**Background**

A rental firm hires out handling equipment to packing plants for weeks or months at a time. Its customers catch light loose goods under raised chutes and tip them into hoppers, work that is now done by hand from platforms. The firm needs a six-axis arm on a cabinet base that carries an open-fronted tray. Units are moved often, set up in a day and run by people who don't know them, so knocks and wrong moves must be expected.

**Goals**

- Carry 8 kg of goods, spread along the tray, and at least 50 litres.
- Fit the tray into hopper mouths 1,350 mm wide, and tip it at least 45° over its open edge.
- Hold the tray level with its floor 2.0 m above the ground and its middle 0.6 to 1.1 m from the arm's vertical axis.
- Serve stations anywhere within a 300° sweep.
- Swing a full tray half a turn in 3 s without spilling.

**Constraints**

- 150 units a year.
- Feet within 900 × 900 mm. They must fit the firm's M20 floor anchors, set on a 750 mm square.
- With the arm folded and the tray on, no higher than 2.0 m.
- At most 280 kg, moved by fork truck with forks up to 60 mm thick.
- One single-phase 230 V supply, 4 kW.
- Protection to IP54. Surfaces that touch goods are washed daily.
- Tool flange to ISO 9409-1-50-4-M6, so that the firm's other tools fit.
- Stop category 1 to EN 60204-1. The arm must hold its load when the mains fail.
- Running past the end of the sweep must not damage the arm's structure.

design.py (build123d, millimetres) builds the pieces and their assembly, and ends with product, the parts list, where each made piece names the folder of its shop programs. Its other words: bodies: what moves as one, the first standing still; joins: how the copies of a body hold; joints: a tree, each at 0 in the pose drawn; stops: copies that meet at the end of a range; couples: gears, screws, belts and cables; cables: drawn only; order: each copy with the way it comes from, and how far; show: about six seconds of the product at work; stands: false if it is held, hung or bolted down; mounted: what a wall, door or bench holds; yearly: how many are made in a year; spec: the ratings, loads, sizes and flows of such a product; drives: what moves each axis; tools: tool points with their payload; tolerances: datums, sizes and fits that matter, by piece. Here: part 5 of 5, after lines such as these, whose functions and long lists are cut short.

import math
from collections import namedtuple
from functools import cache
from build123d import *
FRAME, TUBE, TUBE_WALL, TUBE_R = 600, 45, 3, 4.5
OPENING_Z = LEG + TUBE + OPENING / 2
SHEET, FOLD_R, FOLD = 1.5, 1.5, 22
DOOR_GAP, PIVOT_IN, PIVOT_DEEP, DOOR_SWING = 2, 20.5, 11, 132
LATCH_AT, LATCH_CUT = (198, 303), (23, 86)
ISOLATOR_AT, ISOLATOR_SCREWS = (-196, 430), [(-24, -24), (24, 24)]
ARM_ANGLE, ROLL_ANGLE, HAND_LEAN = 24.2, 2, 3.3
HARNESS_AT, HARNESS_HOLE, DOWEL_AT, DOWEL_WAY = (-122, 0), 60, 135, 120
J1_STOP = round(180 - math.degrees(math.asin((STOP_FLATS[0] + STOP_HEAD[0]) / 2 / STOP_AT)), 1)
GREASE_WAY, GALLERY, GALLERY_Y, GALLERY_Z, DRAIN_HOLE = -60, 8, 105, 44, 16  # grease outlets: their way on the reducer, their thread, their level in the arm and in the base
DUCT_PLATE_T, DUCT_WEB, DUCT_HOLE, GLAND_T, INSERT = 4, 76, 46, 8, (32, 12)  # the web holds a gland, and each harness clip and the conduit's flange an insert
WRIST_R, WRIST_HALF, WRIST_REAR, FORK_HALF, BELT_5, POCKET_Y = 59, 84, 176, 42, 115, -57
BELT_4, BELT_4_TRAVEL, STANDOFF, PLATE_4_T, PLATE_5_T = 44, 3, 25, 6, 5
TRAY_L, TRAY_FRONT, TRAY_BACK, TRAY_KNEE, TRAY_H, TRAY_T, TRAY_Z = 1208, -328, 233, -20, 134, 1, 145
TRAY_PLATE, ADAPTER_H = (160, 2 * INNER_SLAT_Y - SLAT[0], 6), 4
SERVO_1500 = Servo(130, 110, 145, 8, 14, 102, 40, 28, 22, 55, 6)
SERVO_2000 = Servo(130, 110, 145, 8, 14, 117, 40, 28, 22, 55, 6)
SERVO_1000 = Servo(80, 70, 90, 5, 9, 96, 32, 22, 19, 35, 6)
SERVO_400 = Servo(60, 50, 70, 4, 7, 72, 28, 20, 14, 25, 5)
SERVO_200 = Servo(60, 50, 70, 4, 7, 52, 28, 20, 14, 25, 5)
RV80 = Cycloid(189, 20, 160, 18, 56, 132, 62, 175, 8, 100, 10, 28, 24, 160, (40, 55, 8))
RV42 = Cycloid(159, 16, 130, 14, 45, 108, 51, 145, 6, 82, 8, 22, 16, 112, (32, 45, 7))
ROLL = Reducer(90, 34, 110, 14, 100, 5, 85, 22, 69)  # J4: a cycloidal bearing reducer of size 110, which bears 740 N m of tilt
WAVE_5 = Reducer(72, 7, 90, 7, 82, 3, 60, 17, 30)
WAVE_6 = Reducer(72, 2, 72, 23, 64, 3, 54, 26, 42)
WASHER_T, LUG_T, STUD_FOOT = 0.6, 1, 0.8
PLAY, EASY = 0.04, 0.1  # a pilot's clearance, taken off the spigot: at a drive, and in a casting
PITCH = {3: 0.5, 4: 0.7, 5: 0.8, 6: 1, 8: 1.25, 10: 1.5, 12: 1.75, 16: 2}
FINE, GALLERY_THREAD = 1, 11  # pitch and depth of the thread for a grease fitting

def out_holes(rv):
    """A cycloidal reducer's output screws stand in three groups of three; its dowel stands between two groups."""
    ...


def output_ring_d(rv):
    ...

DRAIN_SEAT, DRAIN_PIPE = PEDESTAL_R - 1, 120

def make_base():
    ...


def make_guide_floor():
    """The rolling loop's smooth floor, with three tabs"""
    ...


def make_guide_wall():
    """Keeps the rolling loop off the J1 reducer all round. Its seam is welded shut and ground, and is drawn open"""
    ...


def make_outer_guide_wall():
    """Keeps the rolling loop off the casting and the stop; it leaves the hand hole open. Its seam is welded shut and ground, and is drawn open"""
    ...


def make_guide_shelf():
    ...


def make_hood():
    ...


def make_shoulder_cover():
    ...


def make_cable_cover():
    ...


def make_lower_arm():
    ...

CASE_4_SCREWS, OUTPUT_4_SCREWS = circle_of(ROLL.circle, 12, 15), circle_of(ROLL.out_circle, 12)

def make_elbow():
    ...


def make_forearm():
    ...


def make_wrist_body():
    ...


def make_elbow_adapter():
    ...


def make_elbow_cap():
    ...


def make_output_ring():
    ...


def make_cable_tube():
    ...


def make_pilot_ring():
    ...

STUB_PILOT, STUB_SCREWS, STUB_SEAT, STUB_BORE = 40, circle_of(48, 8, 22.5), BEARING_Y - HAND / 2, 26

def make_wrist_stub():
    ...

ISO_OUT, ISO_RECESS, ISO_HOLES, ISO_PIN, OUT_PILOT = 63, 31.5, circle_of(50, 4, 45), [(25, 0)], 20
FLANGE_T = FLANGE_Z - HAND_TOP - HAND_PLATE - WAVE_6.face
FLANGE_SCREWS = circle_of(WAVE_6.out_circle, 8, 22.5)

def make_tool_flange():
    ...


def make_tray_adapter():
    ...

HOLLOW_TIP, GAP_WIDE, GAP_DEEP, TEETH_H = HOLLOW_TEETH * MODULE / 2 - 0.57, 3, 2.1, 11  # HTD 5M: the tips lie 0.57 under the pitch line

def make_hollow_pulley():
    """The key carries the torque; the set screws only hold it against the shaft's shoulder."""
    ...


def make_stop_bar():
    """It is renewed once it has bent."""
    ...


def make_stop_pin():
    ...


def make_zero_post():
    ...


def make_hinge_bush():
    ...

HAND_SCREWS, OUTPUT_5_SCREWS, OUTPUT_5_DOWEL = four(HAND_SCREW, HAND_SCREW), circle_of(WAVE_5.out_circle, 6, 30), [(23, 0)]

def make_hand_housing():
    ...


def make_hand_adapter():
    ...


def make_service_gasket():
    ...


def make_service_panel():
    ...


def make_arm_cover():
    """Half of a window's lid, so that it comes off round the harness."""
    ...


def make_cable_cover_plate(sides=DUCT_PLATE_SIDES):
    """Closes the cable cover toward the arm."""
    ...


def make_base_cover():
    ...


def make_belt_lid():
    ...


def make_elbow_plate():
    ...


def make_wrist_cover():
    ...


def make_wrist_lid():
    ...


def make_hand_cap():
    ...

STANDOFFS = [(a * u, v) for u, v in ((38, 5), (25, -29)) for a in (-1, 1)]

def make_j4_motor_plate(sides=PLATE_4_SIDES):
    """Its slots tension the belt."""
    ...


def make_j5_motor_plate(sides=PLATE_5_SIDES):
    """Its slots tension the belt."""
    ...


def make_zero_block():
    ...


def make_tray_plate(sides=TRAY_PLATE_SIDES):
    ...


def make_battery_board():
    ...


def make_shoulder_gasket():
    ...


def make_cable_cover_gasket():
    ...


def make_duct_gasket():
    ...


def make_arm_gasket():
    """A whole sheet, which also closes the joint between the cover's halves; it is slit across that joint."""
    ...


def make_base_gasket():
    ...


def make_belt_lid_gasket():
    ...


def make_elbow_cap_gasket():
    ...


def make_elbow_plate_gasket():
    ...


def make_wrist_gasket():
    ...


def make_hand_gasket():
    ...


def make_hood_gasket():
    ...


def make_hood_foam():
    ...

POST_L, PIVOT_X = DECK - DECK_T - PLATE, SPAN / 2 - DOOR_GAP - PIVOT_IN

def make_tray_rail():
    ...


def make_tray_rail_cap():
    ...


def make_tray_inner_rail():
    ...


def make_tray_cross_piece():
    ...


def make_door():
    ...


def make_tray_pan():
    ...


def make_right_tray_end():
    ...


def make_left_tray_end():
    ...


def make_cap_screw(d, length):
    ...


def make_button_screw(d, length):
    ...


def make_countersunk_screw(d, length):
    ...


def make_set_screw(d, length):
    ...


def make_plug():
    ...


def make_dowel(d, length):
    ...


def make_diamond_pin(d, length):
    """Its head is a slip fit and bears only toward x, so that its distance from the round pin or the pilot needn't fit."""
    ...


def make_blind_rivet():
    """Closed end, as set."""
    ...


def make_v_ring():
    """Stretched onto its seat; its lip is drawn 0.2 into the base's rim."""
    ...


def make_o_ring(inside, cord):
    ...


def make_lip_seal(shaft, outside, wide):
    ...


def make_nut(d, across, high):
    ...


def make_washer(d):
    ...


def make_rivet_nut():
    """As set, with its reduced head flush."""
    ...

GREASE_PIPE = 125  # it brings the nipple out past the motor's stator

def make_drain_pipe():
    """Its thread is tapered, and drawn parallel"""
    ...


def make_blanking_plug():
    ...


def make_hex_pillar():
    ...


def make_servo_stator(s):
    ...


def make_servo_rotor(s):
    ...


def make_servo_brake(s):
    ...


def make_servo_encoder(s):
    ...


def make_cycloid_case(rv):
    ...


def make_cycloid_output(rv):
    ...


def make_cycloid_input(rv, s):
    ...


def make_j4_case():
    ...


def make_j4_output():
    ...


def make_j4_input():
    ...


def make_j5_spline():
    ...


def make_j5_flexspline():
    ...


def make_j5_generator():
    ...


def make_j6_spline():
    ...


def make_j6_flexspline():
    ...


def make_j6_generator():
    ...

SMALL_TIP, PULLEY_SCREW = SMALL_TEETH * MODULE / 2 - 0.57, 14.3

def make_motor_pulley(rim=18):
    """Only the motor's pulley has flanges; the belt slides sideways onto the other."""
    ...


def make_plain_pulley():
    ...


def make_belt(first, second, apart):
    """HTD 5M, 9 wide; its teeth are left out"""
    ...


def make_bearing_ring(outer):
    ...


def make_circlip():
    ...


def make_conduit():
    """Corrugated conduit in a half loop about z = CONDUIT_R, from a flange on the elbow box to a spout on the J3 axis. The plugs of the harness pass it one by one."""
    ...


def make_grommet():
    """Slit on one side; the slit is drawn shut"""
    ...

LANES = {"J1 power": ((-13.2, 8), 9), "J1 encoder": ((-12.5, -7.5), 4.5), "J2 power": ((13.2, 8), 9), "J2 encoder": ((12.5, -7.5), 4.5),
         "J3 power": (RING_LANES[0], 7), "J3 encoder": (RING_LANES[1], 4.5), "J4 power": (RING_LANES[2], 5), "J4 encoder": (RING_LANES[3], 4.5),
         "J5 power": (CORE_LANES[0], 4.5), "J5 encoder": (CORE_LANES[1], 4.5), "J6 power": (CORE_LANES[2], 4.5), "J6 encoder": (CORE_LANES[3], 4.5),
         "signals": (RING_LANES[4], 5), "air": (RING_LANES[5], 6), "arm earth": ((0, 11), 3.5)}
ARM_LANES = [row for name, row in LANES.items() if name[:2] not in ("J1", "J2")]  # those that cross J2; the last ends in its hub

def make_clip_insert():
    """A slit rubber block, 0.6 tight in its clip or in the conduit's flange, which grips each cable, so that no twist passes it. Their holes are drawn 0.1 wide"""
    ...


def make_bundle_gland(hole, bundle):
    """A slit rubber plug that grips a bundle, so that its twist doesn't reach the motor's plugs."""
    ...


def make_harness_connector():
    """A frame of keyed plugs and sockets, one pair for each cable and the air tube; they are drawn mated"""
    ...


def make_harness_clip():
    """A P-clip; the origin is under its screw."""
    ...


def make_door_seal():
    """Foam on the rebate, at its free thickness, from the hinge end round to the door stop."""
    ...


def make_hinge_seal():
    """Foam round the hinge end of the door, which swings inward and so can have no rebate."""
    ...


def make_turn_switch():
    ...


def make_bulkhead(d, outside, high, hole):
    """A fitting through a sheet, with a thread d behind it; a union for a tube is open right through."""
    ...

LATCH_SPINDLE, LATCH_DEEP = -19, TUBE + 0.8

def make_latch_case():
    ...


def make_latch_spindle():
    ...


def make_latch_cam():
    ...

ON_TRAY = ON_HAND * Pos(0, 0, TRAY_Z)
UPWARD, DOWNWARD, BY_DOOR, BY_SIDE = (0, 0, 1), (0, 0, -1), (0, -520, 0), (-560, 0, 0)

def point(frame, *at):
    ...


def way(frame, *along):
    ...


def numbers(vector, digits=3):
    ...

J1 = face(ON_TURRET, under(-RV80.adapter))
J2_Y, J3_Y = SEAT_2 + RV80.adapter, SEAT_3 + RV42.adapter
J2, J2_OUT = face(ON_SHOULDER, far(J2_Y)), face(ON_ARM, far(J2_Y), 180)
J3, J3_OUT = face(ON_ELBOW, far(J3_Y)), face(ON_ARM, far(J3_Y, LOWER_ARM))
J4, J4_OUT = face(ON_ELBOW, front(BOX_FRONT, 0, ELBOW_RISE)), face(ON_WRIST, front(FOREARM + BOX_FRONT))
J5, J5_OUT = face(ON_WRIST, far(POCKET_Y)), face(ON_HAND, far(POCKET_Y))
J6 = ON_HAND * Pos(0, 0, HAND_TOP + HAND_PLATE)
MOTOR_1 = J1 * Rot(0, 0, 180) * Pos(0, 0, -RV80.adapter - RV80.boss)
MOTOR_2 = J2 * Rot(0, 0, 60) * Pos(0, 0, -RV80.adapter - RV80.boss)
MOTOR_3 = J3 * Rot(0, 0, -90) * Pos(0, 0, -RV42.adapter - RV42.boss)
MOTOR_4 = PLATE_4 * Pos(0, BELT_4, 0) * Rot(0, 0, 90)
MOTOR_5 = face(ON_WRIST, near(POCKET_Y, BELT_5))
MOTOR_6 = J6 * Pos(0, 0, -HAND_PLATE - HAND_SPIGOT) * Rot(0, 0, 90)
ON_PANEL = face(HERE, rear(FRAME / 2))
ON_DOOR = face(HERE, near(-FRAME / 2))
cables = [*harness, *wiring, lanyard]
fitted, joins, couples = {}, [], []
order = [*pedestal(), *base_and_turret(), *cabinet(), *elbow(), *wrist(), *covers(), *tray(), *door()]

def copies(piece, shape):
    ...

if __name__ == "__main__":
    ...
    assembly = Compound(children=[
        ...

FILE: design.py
        *copies("Drain pipe", make_drain_pipe()),  # Drain pipe
        *copies("Drain grommet", make_bundle_gland(DRAIN_HOLE, 9.6)),  # Drain grommet
        *copies("RV80 case", make_cycloid_case(RV80)),  # RV80 case
        *copies("RV80 output", make_cycloid_output(RV80)),  # RV80 output
        *copies("RV80 input gear", make_cycloid_input(RV80, SERVO_2000)),  # RV80 input gear
        *copies("Dowel 8x20", make_dowel(8, 20)),  # Dowel 8x20
        *copies("RV80 spigot ring", make_o_ring(RV80.body - 4, 2.5)),  # RV80 spigot ring
        *copies("RV80 face ring", make_o_ring(output_ring_d(RV80), 2)),  # RV80 face ring
        *copies("1500 W stator", make_servo_stator(SERVO_1500)),  # 1500 W stator
        *copies("1500 W rotor", make_servo_rotor(SERVO_1500)),  # 1500 W rotor
        *copies("1500 W brake", make_servo_brake(SERVO_1500)),  # 1500 W brake
        *copies("1500 W encoder", make_servo_encoder(SERVO_1500)),  # 1500 W encoder
        *copies("Cap screw M8x65", make_cap_screw(8, 65)),  # Cap screw M8x65
        *copies("Cap screw M8x30", make_cap_screw(8, 30)),  # Cap screw M8x30
        *copies("Cap screw M6x55", make_cap_screw(6, 55)),  # Cap screw M6x55
        *copies("Base", make_base()),  # Base
        *copies("V-ring", make_v_ring()),  # V-ring
        *copies("Cap screw M12x35", make_cap_screw(12, 35)),  # Cap screw M12x35
        *copies("Stop pin", make_stop_pin()),  # Stop pin
        *copies("Stop bar", make_stop_bar()),  # Stop bar
        *copies("Set screw M8x16", make_set_screw(8, 16)),  # Set screw M8x16
        *copies("Guide floor", make_guide_floor()),  # Guide floor
        *copies("Guide wall", make_guide_wall()),  # Guide wall
        *copies("Outer guide wall", make_outer_guide_wall()),  # Outer guide wall
        *copies("Guide shelf", make_guide_shelf()),  # Guide shelf
        *copies("Diamond pin", make_diamond_pin(8, 20)),  # Diamond pin
        *copies("Base gasket", make_base_gasket()),  # Base gasket
        *copies("Base cover", make_base_cover()),  # Base cover
        *copies("Cap screw M10x35", make_cap_screw(10, 35)),  # Cap screw M10x35
        *copies("Button screw M8x20", make_button_screw(8, 20)),  # Button screw M8x20
        *copies("Zero post", make_zero_post()),  # Zero post
        *copies("Zero block", make_zero_block()),  # Zero block
        *copies("Button screw M4x12", make_button_screw(4, 12)),  # Button screw M4x12
        *copies("Hex pillar", make_hex_pillar()),  # Hex pillar
        *copies("Battery board", make_battery_board()),  # Battery board
        *copies("Button screw M4x8", make_button_screw(4, 8)),  # Button screw M4x8
        *copies("2000 W stator", make_servo_stator(SERVO_2000)),  # 2000 W stator
        *copies("2000 W rotor", make_servo_rotor(SERVO_2000)),  # 2000 W rotor
        *copies("2000 W brake", make_servo_brake(SERVO_2000)),  # 2000 W brake
        *copies("2000 W encoder", make_servo_encoder(SERVO_2000)),  # 2000 W encoder
        *copies("Lower arm", make_lower_arm()),  # Lower arm
        *copies("Washer M10", make_washer(10)),  # Washer M10
        *copies("Elbow", make_elbow()),  # Elbow
        *copies("Elbow adapter", make_elbow_adapter()),  # Elbow adapter
        *copies("Elbow lip seal", make_lip_seal(*RV42.seal)),  # Elbow lip seal
        *copies("RV42 case", make_cycloid_case(RV42)),  # RV42 case
        *copies("RV42 output", make_cycloid_output(RV42)),  # RV42 output
        *copies("RV42 input gear", make_cycloid_input(RV42, SERVO_1000)),  # RV42 input gear
        *copies("RV42 spigot ring", make_o_ring(RV42.body - 4, 2.5)),  # RV42 spigot ring
        *copies("RV42 face ring", make_o_ring(output_ring_d(RV42), 2)),  # RV42 face ring
        *copies("1000 W stator", make_servo_stator(SERVO_1000)),  # 1000 W stator
        *copies("1000 W rotor", make_servo_rotor(SERVO_1000)),  # 1000 W rotor
        *copies("1000 W brake", make_servo_brake(SERVO_1000)),  # 1000 W brake
        *copies("1000 W encoder", make_servo_encoder(SERVO_1000)),  # 1000 W encoder
        *copies("Cap screw M6x50", make_cap_screw(6, 50)),  # Cap screw M6x50
        *copies("Cap screw M5x20", make_cap_screw(5, 20)),  # Cap screw M5x20
        *copies("J4 reducer case", make_j4_case()),  # J4 reducer case
        *copies("J4 reducer output", make_j4_output()),  # J4 reducer output
        *copies("J4 reducer input", make_j4_input()),  # J4 reducer input
        *copies("Hollow pulley", make_hollow_pulley()),  # Hollow pulley
        *copies("Set screw M3x6", make_set_screw(3, 6)),  # Set screw M3x6
        *copies("Cap screw M4x16", make_cap_screw(4, 16)),  # Cap screw M4x16
        *copies("J4 motor plate", make_j4_motor_plate()),  # J4 motor plate
        *copies("400 W stator", make_servo_stator(SERVO_400)),  # 400 W stator
        *copies("400 W rotor", make_servo_rotor(SERVO_400)),  # 400 W rotor
        *copies("400 W brake", make_servo_brake(SERVO_400)),  # 400 W brake
        *copies("400 W encoder", make_servo_encoder(SERVO_400)),  # 400 W encoder
        *copies("Cap screw M4x12", make_cap_screw(4, 12)),  # Cap screw M4x12
        *copies("Motor pulley", make_motor_pulley()),  # Motor pulley
        *copies("Plain pulley", make_plain_pulley()),  # Plain pulley
        *copies("J4 belt", make_belt(HOLLOW_TIP, SMALL_TIP, BELT_4)),  # J4 belt
        *copies("Output ring", make_output_ring()),  # Output ring
        *copies("Cap screw M6x20", make_cap_screw(6, 20)),  # Cap screw M6x20
        *copies("Cable tube", make_cable_tube()),  # Cable tube
        *copies("Button screw M3x8", make_button_screw(3, 8)),  # Button screw M3x8
        *copies("Washer M8", make_washer(8)),  # Washer M8
        *copies("Forearm", make_forearm()),  # Forearm
        *copies("Pilot ring", make_pilot_ring()),  # Pilot ring
        *copies("Forearm gland", make_bundle_gland(50, 12.6)),  # Forearm gland
        *copies("Dowel 6x16", make_dowel(6, 16)),  # Dowel 6x16
        *copies("Cap screw M5x25", make_cap_screw(5, 25)),  # Cap screw M5x25
        *copies("Wrist body", make_wrist_body()),  # Wrist body
        *copies("Hand housing", make_hand_housing()),  # Hand housing
        *copies("J5 circular spline", make_j5_spline()),  # J5 circular spline
        *copies("J5 flexspline", make_j5_flexspline()),  # J5 flexspline
        *copies("J5 wave generator", make_j5_generator()),  # J5 wave generator
        *copies("Cap screw M3x16", make_cap_screw(3, 16)),  # Cap screw M3x16
        *copies("Cap screw M5x12", make_cap_screw(5, 12)),  # Cap screw M5x12
        *copies("Wrist stub", make_wrist_stub()),  # Wrist stub
        *copies("Stub gland", make_bundle_gland(STUB_BORE, 9.5)),  # Stub gland
        *copies("Dowel 8x14", make_dowel(8, 14)),  # Dowel 8x14
        *copies("Bearing outer ring", make_bearing_ring(True)),  # Bearing outer ring
        *copies("Bearing inner ring", make_bearing_ring(False)),  # Bearing inner ring
        *copies("Circlip", make_circlip()),  # Circlip
        *copies("Cap screw M3x10", make_cap_screw(3, 10)),  # Cap screw M3x10
        *copies("J5 motor plate", make_j5_motor_plate()),  # J5 motor plate
        *copies("200 W stator", make_servo_stator(SERVO_200)),  # 200 W stator
        *copies("200 W rotor", make_servo_rotor(SERVO_200)),  # 200 W rotor
        *copies("200 W brake", make_servo_brake(SERVO_200)),  # 200 W brake
        *copies("200 W encoder", make_servo_encoder(SERVO_200)),  # 200 W encoder
        *copies("J5 belt", make_belt(SMALL_TIP, SMALL_TIP, BELT_5)),  # J5 belt
        *copies("J6 circular spline", make_j6_spline()),  # J6 circular spline
        *copies("J6 flexspline", make_j6_flexspline()),  # J6 flexspline
        *copies("J6 wave generator", make_j6_generator()),  # J6 wave generator
        *copies("Hand adapter", make_hand_adapter()),  # Hand adapter
        *copies("Cap screw M3x25", make_cap_screw(3, 25)),  # Cap screw M3x25
        *copies("Tool flange", make_tool_flange()),  # Tool flange
        *copies("Cap screw M6x30", make_cap_screw(6, 30)),  # Cap screw M6x30
        *copies("Hand gasket", make_hand_gasket()),  # Hand gasket
        *copies("Hand cap", make_hand_cap()),  # Hand cap
        *copies("Button screw M4x10", make_button_screw(4, 10)),  # Button screw M4x10
        *copies("Wrist gasket", make_wrist_gasket()),  # Wrist gasket
        *copies("Wrist cover", make_wrist_cover()),  # Wrist cover
        *copies("Wrist lid", make_wrist_lid()),  # Wrist lid
        *copies("Cap screw M4x10", make_cap_screw(4, 10)),  # Cap screw M4x10
        *copies("Elbow plate", make_elbow_plate()),  # Elbow plate
        *copies("Blanking plug", make_blanking_plug()),  # Blanking plug
        *copies("Signal socket", make_bulkhead(16, 27, 13, 0)),  # Signal socket
        *copies("Lock nut M16", make_nut(16, 19, 4)),  # Lock nut M16
        *copies("Breather", make_bulkhead(12, 20, 7, 0)),  # Breather
        *copies("Elbow plate gasket", make_elbow_plate_gasket()),  # Elbow plate gasket
        *copies("Plug M8", make_plug()),  # Plug M8
        *copies("Elbow cap gasket", make_elbow_cap_gasket()),  # Elbow cap gasket
        *copies("Elbow cap", make_elbow_cap()),  # Elbow cap
        *copies("Cap screw M5x16", make_cap_screw(5, 16)),  # Cap screw M5x16
        *copies("Belt lid gasket", make_belt_lid_gasket()),  # Belt lid gasket
        *copies("Belt lid", make_belt_lid()),  # Belt lid
        *copies("Harness clip", make_harness_clip()),  # Harness clip
        *copies("Clip insert", make_clip_insert()),  # Clip insert
        *copies("Harness connector", make_harness_connector()),  # Harness connector
        *copies("Arm gasket", make_arm_gasket()),  # Arm gasket
        *copies("Arm cover", make_arm_cover()),  # Arm cover
        *copies("Grommet", make_grommet()),  # Grommet
        *copies("Button screw M5x12", make_button_screw(5, 12)),  # Button screw M5x12
        *copies("Conduit", make_conduit()),  # Conduit
        *copies("Duct gasket", make_duct_gasket()),  # Duct gasket
        *copies("Cable cover plate", make_cable_cover_plate()),  # Cable cover plate
        *copies("Cable cover gasket", make_cable_cover_gasket()),  # Cable cover gasket
        *copies("Cable cover", make_cable_cover()),  # Cable cover
        *copies("Shoulder gasket", make_shoulder_gasket()),  # Shoulder gasket
        *copies("Shoulder cover", make_shoulder_cover()),  # Shoulder cover
        *copies("Cap screw M6x25", make_cap_screw(6, 25)),  # Cap screw M6x25
        *copies("Hood foam", make_hood_foam()),  # Hood foam
        *copies("Hood gasket", make_hood_gasket()),  # Hood gasket
        *copies("Hood", make_hood()),  # Hood
        *copies("Cap screw M6x16", make_cap_screw(6, 16)),  # Cap screw M6x16
        *copies("Tray pan", make_tray_pan()),  # Tray pan
        *copies("Tray rail", make_tray_rail()),  # Tray rail
        *copies("Tray rail cap", make_tray_rail_cap()),  # Tray rail cap
        *copies("Blind rivet", make_blind_rivet()),  # Blind rivet
        *copies("Tray cross piece", make_tray_cross_piece()),  # Tray cross piece
        *copies("Tray inner rail", make_tray_inner_rail()),  # Tray inner rail
        *copies("Tray plate", make_tray_plate()),  # Tray plate
        *copies("Right tray end", make_right_tray_end()),  # Right tray end
        *copies("Left tray end", make_left_tray_end()),  # Left tray end
        *copies("Dowel 6x20", make_dowel(6, 20)),  # Dowel 6x20
        *copies("Tray adapter", make_tray_adapter()),  # Tray adapter
        *copies("Countersunk screw M6x20", make_countersunk_screw(6, 20)),  # Countersunk screw M6x20
        *copies("Door", make_door()),  # Door
        *copies("Rivet nut", make_rivet_nut()),  # Rivet nut
        *copies("Door seal", make_door_seal()),  # Door seal
        *copies("Hinge seal", make_hinge_seal()),  # Hinge seal
        *copies("Latch case", make_latch_case()),  # Latch case
        *copies("Latch spindle", make_latch_spindle()),  # Latch spindle
        *copies("Hinge bush", make_hinge_bush()),  # Hinge bush
        *copies("Button screw M6x16", make_button_screw(6, 16)),  # Button screw M6x16
        *copies("Latch cam", make_latch_cam()),  # Latch cam
        *copies("Service panel", make_service_panel()),  # Service panel
        *copies("Release selector", make_turn_switch()),  # Release selector
        *copies("Release key", make_turn_switch()),  # Release key
        *copies("Service gasket", make_service_gasket()),  # Service gasket
    ])

# ---------------------------------------------------------------- the product
BLUE, GREY, STAINLESS = "#2f55b4 paint", "#595959 paint", "stainless steel"
STEEL, DC01, ALU, CAST, SHEET_ALU, INOX = "mild steel S235", "steel DC01", "aluminium 6061-T6", "aluminium A356", "aluminium 5052-H32", "stainless steel 304"  # the cast links come from the foundry in temper T6
MADE = {
    (STEEL, GREY): ["Post", "Rail", "Door rail", "Top plate", "Foot pad", "Gusset", "Upright", "Door stop", "Door jamb", "Door sill", "Service rim"],
    (STEEL, BLUE): ["Cable cover plate"],
    (DC01, GREY): ["Floor", "Side panel", "Switch panel", "Service panel"],
    (DC01, "#eeeeea paint"): ["Door"],
    (STEEL, "zinc steel"): ["Mounting plate"],
    ("ductile iron", BLUE): ["Base"],
    (CAST, BLUE): ["Turret", "Hood", "Shoulder cover", "Cable cover", "Lower arm", "Elbow", "Forearm", "Wrist body"],
    (ALU, BLUE): ["Elbow cap", "Output ring", "Hand housing", "Hand adapter"],
    (SHEET_ALU, BLUE): ["Base cover", "Arm cover", "Elbow plate", "Belt lid", "Wrist cover", "Wrist lid", "Hand cap"],
    (ALU, "aluminium"): ["Large adapter", "Elbow adapter", "Hollow pulley", "Pilot ring", "Cable tube"],
    (STEEL, "blackened steel"): ["J4 motor plate", "J5 motor plate"],
    ("steel C45", "blackened steel"): ["Wrist stub", "Tool flange", "Tray adapter"],
    ("structural steel S355", "blackened steel"): ["Stop bar"],
    ("alloy steel 42CrMo4", "blackened steel"): ["Stop pin"],
    (DC01, "zinc steel"): ["Guide floor", "Guide wall", "Outer guide wall", "Guide shelf"],
    ("stainless steel 303", STAINLESS): ["Zero post"],
    ("brass C260", "brass"): ["Zero block"],
    ("brass C360", "brass"): ["Hinge bush"],
    (INOX, STAINLESS): ["Tray pan", "Right tray end", "Left tray end", "Tray rail", "Tray rail cap", "Tray inner rail", "Tray cross piece", "Tray plate"],
    ("rubber NBR", "black rubber"): ["Service gasket", "Base gasket", "Hood gasket", "Shoulder gasket", "Duct gasket", "Cable cover gasket", "Arm gasket", "Elbow cap gasket", "Elbow plate gasket", "Belt lid gasket", "Wrist gasket", "Hand gasket"],
    ("foam", "black rubber"): ["Hood foam"],
    ("FR4", "green"): ["Brake board", "Battery board"],
}
pieces = {name: {"folder": name.lower().replace(" ", "_"), "material": material, "finish": finish} for (material, finish), names in MADE.items() for name in names}


def thread(d, z0, z1, at=((0, 0),), male=False, pitch=None):
    return [{"male": male, "d": d, "pitch": pitch or PITCH[d], "from": [*numbers(p), z0], "to": [*numbers(p), z1]} for p in at]


def buy(name, what, finish, grams, threads=(), material="steel"):
    pieces[name] = {"bought": what, "finish": finish, "material": material, "grams": grams, **({"threads": list(threads)} if threads else {})}


for piece in fitted:
    kind, _, size = piece.rpartition(" ")
    if kind in ("Cap screw", "Button screw", "Countersunk screw", "Set screw", "Dowel", "Washer", "Nut"):
        pieces[piece] = {"bought": {"Cap screw": "ISO4762 ", "Button screw": "ISO7380 ", "Countersunk screw": "ISO10642 ", "Set screw": "ISO4026 ", "Dowel": "ISO2338 ", "Washer": "ISO7089 ", "Nut": "ISO4032 "}[kind] + size}
for size, s, rating, brake, grams in (
        ("1500 W", SERVO_1500, "6 N m 2500 rpm (3500 at most) 6 A", 12, 8400), ("2000 W", SERVO_2000, "7.7 N m 2500 rpm (3500 at most) 7.5 A", 12, 9500), ("1000 W", SERVO_1000, "3.2 N m 3000 rpm (5000 at most) 5 A", 3.2, 3400),
        ("400 W", SERVO_400, "1.27 N m 3000 rpm (5000 at most) 2.6 A", 1.3, 1500), ("200 W", SERVO_200, "0.64 N m 3000 rpm (5000 at most) 1.5 A", 0.64, 1100)):
    seal = "shaft seal, " if s is SERVO_200 else ""  # the motor's face closes the grease room of J6
    what, end = f"AC servo motor {s.frame} frame 230 V {size} {rating} with {seal}24 V {brake} N m brake and absolute encoder", 6 if s.frame > 60 else 4
    buy(f"{size} stator", what, "#26282b paint", round(0.56 * grams))
    buy(f"{size} rotor", what, "steel", round(0.24 * grams), thread(end, s.reach, round(s.reach - 2.8 * end, 1)))
    buy(f"{size} brake", what, "#55585c paint", round(0.16 * grams))
    buy(f"{size} encoder", what, "black plastic", round(0.04 * grams), material="PBT-GF30")
for size, kind, rv, what, grams in (("RV80", "Large", RV80, "cycloidal reducer RV-80N 129:1 784 N m, 1960 N m to start and stop, with its main bearings", (3600, 5500, 500)), ("RV42", "Elbow", RV42, "cycloidal reducer RV-42N 126:1 412 N m with its main bearings", (2400, 3700, 220))):
    buy(f"{size} case", what, "blackened steel", grams[0])
    buy(f"{size} output", what, "steel", grams[1], thread(rv.out_screw, rv.face, rv.face - 2 * rv.out_screw, out_holes(rv)))
    buy(f"{size} input gear", what, "steel", grams[2])
    pieces[f"{size} spigot ring"], pieces[f"{size} face ring"] = {"bought": f"ORING {rv.body - 4}x2.5", "material": "rubber NBR"}, {"bought": f"ORING {output_ring_d(rv)}x2", "material": "rubber NBR"}
    buy(f"{kind} lip seal", "shaft seal DIN 3760 A %dx%dx%d" % rv.seal, "black rubber", 15, material="rubber NBR")
for joint, w, what, finish, grams, holes, deep in (
        ("J5", WAVE_5, "strain wave reducer size 20 100:1, high torque, 52 N m, input shaft, with crossed roller bearing and seals", "blackened steel", (360, 220, 150), OUTPUT_5_SCREWS, 7.5),
        ("J6", WAVE_6, "strain wave reducer size 20 100:1, flat, 28 N m, with crossed roller bearing and seals", BLUE, (340, 180, 130), FLANGE_SCREWS, 7)):
    buy(f"{joint} circular spline", what, finish, grams[0])
    buy(f"{joint} flexspline", what, "steel", grams[1], thread(5 if joint == "J5" else 4, w.face, w.face - deep, holes))
    buy(f"{joint} wave generator", what, "steel", grams[2])
ROLL_UNIT = "cycloidal bearing reducer size 110 67:1, hollow shaft with key, 122 N m, 740 N m in tilt, sealed"
buy("J4 reducer case", ROLL_UNIT, "blackened steel", 1300, thread(4, -ROLL.rear, 8 - ROLL.rear, STANDOFFS))
buy("J4 reducer output", ROLL_UNIT, "steel", 1350, thread(6, ROLL.face, ROLL.face - 12.5, OUTPUT_4_SCREWS))
buy("J4 reducer input", ROLL_UNIT, "steel", 210)
for name, kind, grams in (("Motor pulley", "flanged", 22), ("Plain pulley", "no flanges", 20)):
    buy(name, f"timing pulley HTD 5M 20 teeth, {kind}, bore 14 with keyway", "aluminium", grams, [{"male": False, "d": 3, "pitch": 0.5, "from": [-13, 0, PULLEY_SCREW], "to": [-7, 0, PULLEY_SCREW]}], ALU)
buy("J4 belt", "timing belt HTD 220-5M-9", "black rubber", 9, material="rubber CR")
buy("J5 belt", "timing belt HTD 330-5M-9", "black rubber", 12, material="rubber CR")
buy("Bearing outer ring", "ball bearing 61812-2RS 60x78x10", "steel", 50)
buy("Bearing inner ring", "ball bearing 61812-2RS 60x78x10", "steel", 60)
buy("Circlip", "circlip DIN 471 60 x 2", "blackened steel", 13)
buy("Conduit", "corrugated conduit PA6 NW32 with flange and swivel spout", "black plastic", 210, material="PA6")
buy("Grommet", "slit grommet 74 x 60 with sleeve and face lip, for 3 mm sheet", "black rubber", 19, material="rubber NBR")
for name, d, count, grams in (("Cabinet gland", HARNESS_HOLE, len(LANES) + 1, 28), ("Turret gland", HARNESS_HOLE, len(LANES), 28), ("Duct gland", DUCT_HOLE, len(ARM_LANES), 18), ("Clip insert", INSERT[0], len(ARM_LANES) - 1, 9)):
    buy(name, f"slit multi-cable gland insert, {d} mm, for {count} cables", "black rubber", grams, material="rubber NBR")
buy("Drain grommet", "grommet 16 x 10", "black rubber", 1, material="rubber NBR")
buy("Forearm gland", "slit cable grommet 50 x 12", "black rubber", 12, material="rubber NBR")
buy("Stub gland", "slit cable grommet 26 x 9", "black rubber", 3, material="rubber NBR")
buy("V-ring", "V-ring seal VL-350", "black rubber", 35, material="rubber NBR")
buy("Diamond pin", "diamond locating pin, shank 8 m6, head 7.96, 20 long, hardened", "steel", 7)
buy("Harness connector", "modular in-line connector 250 V 16 A with keyed plugs for 9 cables and a 6 mm air tube", "black plastic", 70, material="PA6-GF30 V0")
buy("Door seal", "self-adhesive foam seal strip EPDM 8 x 6", "black rubber", 4, material="foam")
buy("Hinge seal", "self-adhesive foam seal strip EPDM 6 x 3 with two pivot pads", "black rubber", 2, material="foam")
buy("Blind rivet", "closed-end blind rivet ISO 16585 3.2 x 6, stainless", STAINLESS, 0.5, material=INOX)
pieces["Blind rivet"]["set"] = True
buy("Blanking plug", "blanking plug for a 4.5 hole in 3 mm sheet", "black plastic", 0.1, material="TPE")
buy("Weld stud", "weld stud ISO 13918 PT M5 x 10", "copper", 1.6, thread(5, STUD_FOOT, 10, male=True))
buy("Rivet nut", "blind rivet nut M6, knurled, with reduced head", "zinc steel", 3.5, thread(6, 0, -12))
pieces["Rivet nut"]["set"] = True
buy("Grease nipple", "grease nipple DIN 71412 A M6 x 1", "zinc steel", 3, thread(6, 0, -5.5, male=True))
buy("Grease pipe", "grease nipple extension M6 x 1, 125 long", "zinc steel", 45, thread(6, 0, -6, male=True) + thread(6, GREASE_PIPE, GREASE_PIPE - 8))
buy("Drain pipe", "grease pipe extension M8 x 1 with taper thread, 120 long", "zinc steel", 57, thread(GALLERY, 0, -8, male=True, pitch=FINE) + thread(GALLERY, DRAIN_PIPE, DRAIN_PIPE - GALLERY_THREAD, pitch=FINE))
buy("Grease plug", "taper plug DIN 906 M8 x 1 with precoated sealant", "zinc steel", 2, thread(GALLERY, 0, -8, male=True, pitch=FINE))
buy("Harness clip", "cable clamp DIN 3016, 32 x 12", "zinc steel", 14)
buy("Toothed washer", "toothed lock washer DIN 6797 A 5.3", "zinc steel", 0.2)
buy("Hex pillar", "hexagon spacer M4 x 25, male and female", "brass", 8, thread(4, 0, -6, male=True) + thread(4, STANDOFF, STANDOFF - 9))
pieces["Clinch pillar"] = {"bought": "STANDOFF M3x10"}
buy("Plug M8", "screw plug M8 x 6 with hexagon socket", BLUE, 5, thread(8, 0, -6, male=True))
buy("Filter grille", "filter fan 176 mm 24 V 6 W IP54", "#d6d6d2 plastic", 230, material="ABS V0")
buy("Fan", "filter fan 176 mm 24 V 6 W IP54", "black plastic", 220, material="PBT-GF30")
buy("Isolator", "load break switch 2 pole 230 V 32 A", "#3a3a3a plastic", 160, thread(4, -SHEET, -12, ISOLATOR_SCREWS), "PA6-GF30 V0")
buy("Isolator rotor", "load break switch 2 pole 230 V 32 A", "white plastic", 5, material="acetal (POM)")
buy("Isolator plate", "rotary handle for a load break switch, lockable, with detent", "#f2c00c plastic", 50, material="PC")
buy("Isolator knob", "rotary handle for a load break switch, lockable, with detent", "#b3141c plastic", 35, material="PC")
for name, what, finish, grams in (("Start button", "push button 22 mm 24 V 1 NO", "black plastic", 30), ("Fault lamp", "pilot lamp 22 mm LED 24 V 0.5 W", "#6e0f18 plastic", 20), ("Stop button", "emergency stop button 22 mm 24 V 2 NC", "chrome", 55),
                                  ("Release selector", "selector switch 22 mm 24 V 2 A, off and six ways", "black plastic", 45), ("Release key", "key switch 22 mm 24 V 2 A 1 NO with spring return", "chrome", 55)):
    buy(name, what, finish, grams, thread(22, 0, -19, male=True, pitch=1.5), "PC")
buy("Start button cap", "push button 22 mm 24 V 1 NO", "#129a55 plastic", 4, material="PC")
buy("Stop mushroom", "emergency stop button 22 mm 24 V 2 NC", "#e0261c plastic", 14, material="PC")
buy("Mains inlet", "circular mains inlet M20 3 pole 230 V 25 A", "chrome", 60, thread(20, 0, -20, male=True, pitch=1.5))
buy("Inlet cap", "dust cap with lanyard for a circular inlet M20", "black plastic", 4, material="TPE")
for name, what, finish in (("Signal socket", "signal socket M16 8 pole", "nickel"), ("Pendant socket", "teach pendant socket M16 19 pole", "black plastic"), ("Guard socket", "safety socket M16 12 pole", "nickel"),
                           ("Cell socket", "input and output socket M16 19 pole", "nickel"), ("Network socket", "Ethernet socket M16 8 pole", "nickel")):
    buy(name, f"circular {what} 24 V with cap", finish, 28, thread(16, 0, -13, male=True, pitch=1))
buy("Air port", "bulkhead push-in union M12 for 6 mm tube", "nickel", 14, thread(12, 0, -13, male=True, pitch=1))
buy("Breather", "breather plug M12", "#27365e plastic", 5, thread(12, 0, -13, male=True, pitch=1), "PA6")
NUTS = {"Ring nut M22": (22, 27, 6, 1.5), "Lock nut M20": (20, 26, 5, 1.5), "Lock nut M16": (16, 19, 4, 1), "Lock nut M12": (12, 15, 4, 1)}
for name, (d, across, high, pitch) in NUTS.items():
    buy(name, f"panel nut M{d} x {pitch}", "nickel", round((0.866 * across ** 2 - 0.785 * d ** 2) * high * 0.008), thread(d, 0, high, pitch=pitch))
buy("Latch case", "flush cabinet latch 28 x 93 with lock, detent and pop-out pull lever", "#b9b9b6 paint", 90, material="zinc")
buy("Latch spindle", "flush cabinet latch 28 x 93 with lock, detent and pop-out pull lever", "chrome", 30, thread(4, -LATCH_DEEP - 2.8, 8 - LATCH_DEEP))
buy("Latch cam", "cam 70 mm for a cabinet latch", "zinc steel", 25)
for name, what, finish, grams in (
        ("Large drive", "servo drive 230 V 2000 W, 11 A, 32 A peak, with 24 V logic input, brake chopper and safe torque off", "#30343a plastic", 1900), ("Elbow drive", "servo drive 230 V 1000 W, 7.6 A, 23 A peak, with 24 V logic input, brake chopper and safe torque off", "#30343a plastic", 1300),
        ("Wrist drive", "servo drive 230 V 400 W, 2.8 A, 10 A peak, with 24 V logic input, built-in braking resistor and safe torque off", "#30343a plastic", 800), ("Controller", "six-axis motion controller 24 V 20 W with fieldbus, pendant port, Ethernet, 16 inputs and 16 outputs", "#9aa0a6 paint", 700),
        ("Fuse block", "distribution block 230 V 32 A with six fuses, 3 x 16 A and 3 x 6 A", "#8b8f94 plastic", 110), ("Control breaker", "circuit breaker 1 pole and neutral 230 V C6", "white plastic", 115),
        ("Breaker", "circuit breaker 2 pole 230 V C25", "white plastic", 230),
        ("Contactor", "contactor 230 V 25 A with 24 V coil and mirror contact", "#dcdcd8 plastic", 380), ("Safety relay", "configurable safety relay 24 V two channels PL d, with two groups of delayed outputs, mode and reset inputs and feedback loop", "#f2c00c plastic", 190),
        ("Power supply", "rail power supply 230 V to 24 V 10 A 240 W", "aluminium", 850), ("Control fuses", "fuse terminals 24 V, 5 A, 4 A, 2 x 2 A and 1 A", "#8b8f94 plastic", 45), ("Mains filter", "mains filter 230 V 25 A", "zinc steel", 320), ("Braking resistor", "braking resistor 25 ohm 300 W with thermal cut-out", "aluminium", 550)):
    buy(name, what, finish, grams, material="PC-ABS V0" if "plastic" in finish else ALU)
buy("Top hat rail", "top-hat rail EN 60715 35 x 7.5", "zinc steel", 90)
buy("Earth bar", "earth bar, seven ways for 4 mm2", "brass", 85, material="brass C360")
buy("Earth lug", "ring terminal M5 for 2.5 to 4 mm2", "brass", 3)

bodies = {"frame": []}
for piece, row in fitted.items():
    for k, (body, place) in enumerate(row):
        bodies.setdefault(body, []).append(f"{piece}-{k + 1}")

def hinge(name, on, moves, frame, span=None, axis=UPWARD, **more):
    return {"name": name, "type": "hinge", "on": on, "moves": moves, "at": numbers(frame.position), "axis": numbers(way(frame, *axis), 6), **({"range": [round(a, 1) for a in span]} if span else {}), **more}


HAND_ANGLE = 90 - HAND_LEAN
product = {
    "name": "Six-axis tray-handling arm on its controller pedestal",
    "yearly": 150,
    "pieces": pieces,
    "bodies": bodies,
    "joins": joins,
    # J1 ends on its stop bar, 6 degrees past the controller's limit. The other axes end at the controller's limits: J3 where the wrist nears the shoulder, J5 where the tray nears the elbow.
    # No fixed limits keep the long tray clear in every pose: in each move, a jog too, the controller checks its outline against arm, pedestal and floor.
    # Before each tip it reads the torque at J4, with the tray level and across the forearm, and refuses a load past the 28 N m of J6.
    "joints": [
        hinge("J1", "frame", "turret", J1, (-J1_STOP, J1_STOP), DOWNWARD),
        hinge("J2", "turret", "arm", J2 * Pos(0, 0, -J2_Y), (15 - ARM_ANGLE, 190 - ARM_ANGLE), DOWNWARD),
        hinge("J3", "arm", "elbow", J3 * Pos(0, 0, -J3_Y), (6 - ARM_ANGLE, 220 - ARM_ANGLE)),
        hinge("J4", "elbow", "forearm", J4, (-190 - ROLL_ANGLE, 190 - ROLL_ANGLE)),
        hinge("J5", "forearm", "hand", J5 * Pos(0, 0, -POCKET_Y), (-95 - HAND_ANGLE, 95 - HAND_ANGLE)),
        hinge("J6", "hand", "tool", J6, (-210, 210)),
        hinge("J1 rotor", "turret", "J1 rotor", MOTOR_1, axis=DOWNWARD),
        hinge("J2 rotor", "turret", "J2 rotor", MOTOR_2),
        hinge("J3 rotor", "elbow", "J3 rotor", MOTOR_3),
        hinge("J4 input", "elbow", "J4 input", J4),
        hinge("J4 rotor", "elbow", "J4 rotor", MOTOR_4),
        hinge("J5 input", "forearm", "J5 input", J5),
        hinge("J5 rotor", "forearm", "J5 rotor", MOTOR_5, axis=DOWNWARD),
        hinge("J6 rotor", "hand", "J6 rotor", MOTOR_6),
        hinge("door", "frame", "door", Pos(-PIVOT_X, PIVOT_DEEP - FRAME / 2, OPENING_Z), (0, DOOR_SWING), DOWNWARD, after={"latch": 90}, holds_by="hand"),
        hinge("latch", "door", "latch", ON_DOOR * Pos(LATCH_AT[0], LATCH_AT[1] + LATCH_SPINDLE, 0), (0, 90), holds_by=["Latch case-1", "Latch spindle-1"]),
        hinge("isolator", "frame", "knob", ON_PANEL * Pos(*ISOLATOR_AT), (0, 90), holds_by=["Isolator plate-1", "Isolator knob-1"]),
    ],
    "stops": [*({"joint": "J1", "at": a * J1_STOP, "between": ["Stop pin-1", "Stop bar-1"]} for a in (-1, 1)),
              {"joint": "door", "at": 0, "between": ["Door-1", "Door stop-1"]}, {"joint": "door", "at": DOOR_SWING, "between": ["Door-1", "Post-3"]}],
    "couples": couples,
    # Motor torque x ratio x efficiency (0.8 at J1 to J3, 0.75 in the wrist), or the reducer's own rating where that is less.
    # A brake that falls at speed, when the mains fail, puts 186 N m on the J4 reducer (244 peak), and 85 on those of J5 (107 peak) and J6 (95 momentary).
    "drives": [
        {"joint": "J1", "by": ["1500 W stator-1", "1500 W rotor-1"], "rated": 615, "peak": 1850, "speed": 159, "brake": True},
        {"joint": "J2", "by": ["2000 W stator-1", "2000 W rotor-1"], "rated": 784, "peak": 1960, "speed": 159, "brake": True},
        {"joint": "J3", "by": ["1000 W stator-1", "1000 W rotor-1"], "rated": 320, "peak": 960, "speed": 169, "brake": True},
        {"joint": "J4", "by": ["400 W stator-1", "400 W rotor-1"], "rated": 102, "peak": 244, "speed": 275, "brake": True},
        {"joint": "J5", "by": ["200 W stator-1", "200 W rotor-1"], "rated": 48, "peak": 107, "speed": 240, "brake": True},
        {"joint": "J6", "by": ["200 W stator-2", "200 W rotor-2"], "rated": 28, "peak": 57, "speed": 300, "brake": True},
    ],
    "tools": [{"on": "Tray pan-1", "at": numbers(point(ON_TRAY, 0, 0, TRAY_T)), "payload_kg": 8}],  # about 20 kg at the flange, less the tray
    "cables": cables,
    "order": order,
    "show": [
        {"move": {"J1": -60, "J2": 70, "J3": 75, "J5": -5}, "seconds": 1.2},
        {"move": {"J6": -90}, "seconds": 1},
        {"move": {"J1": 110, "J2": 50, "J3": 65, "J5": -15}, "seconds": 1.7},
        {"move": {"J4": 20, "J5": -55}, "seconds": 0.7},
        {"move": {"J4": -20}, "seconds": 0.5},
        {"move": {"J1": 0, "J2": 0, "J3": 0, "J4": 0, "J5": 0, "J6": 0}, "seconds": 1.6},
    ],
    "stands": False,
    # The ISO 9409 pilot and pin go in together, so their places are held close in both pieces
    "tolerances": {name: {"datums": [[0, ISO_OUT / 2 - 3, seat], [pilot / 2, 0, seat - 2]],
                          "features": [{"at": [pilot / 2, 0, seat - 2], "position": 0.025}, {"at": [*ISO_PIN[0], pin], "size": "H7", "position": 0.02}]}
                   for name, pilot, seat, pin in (("Tool flange", ISO_RECESS, FLANGE_T, FLANGE_T / 2), ("Tray adapter", ISO_RECESS - PLAY, 0, ADAPTER_H / 2))},
    "mounted": ["Foot pad-1", "Foot pad-2", "Foot pad-3", "Foot pad-4"],  # anchored to the floor
    "spec": {"grams": 247000, "volts": 230, "watts": 4000, "ip": 54},
}
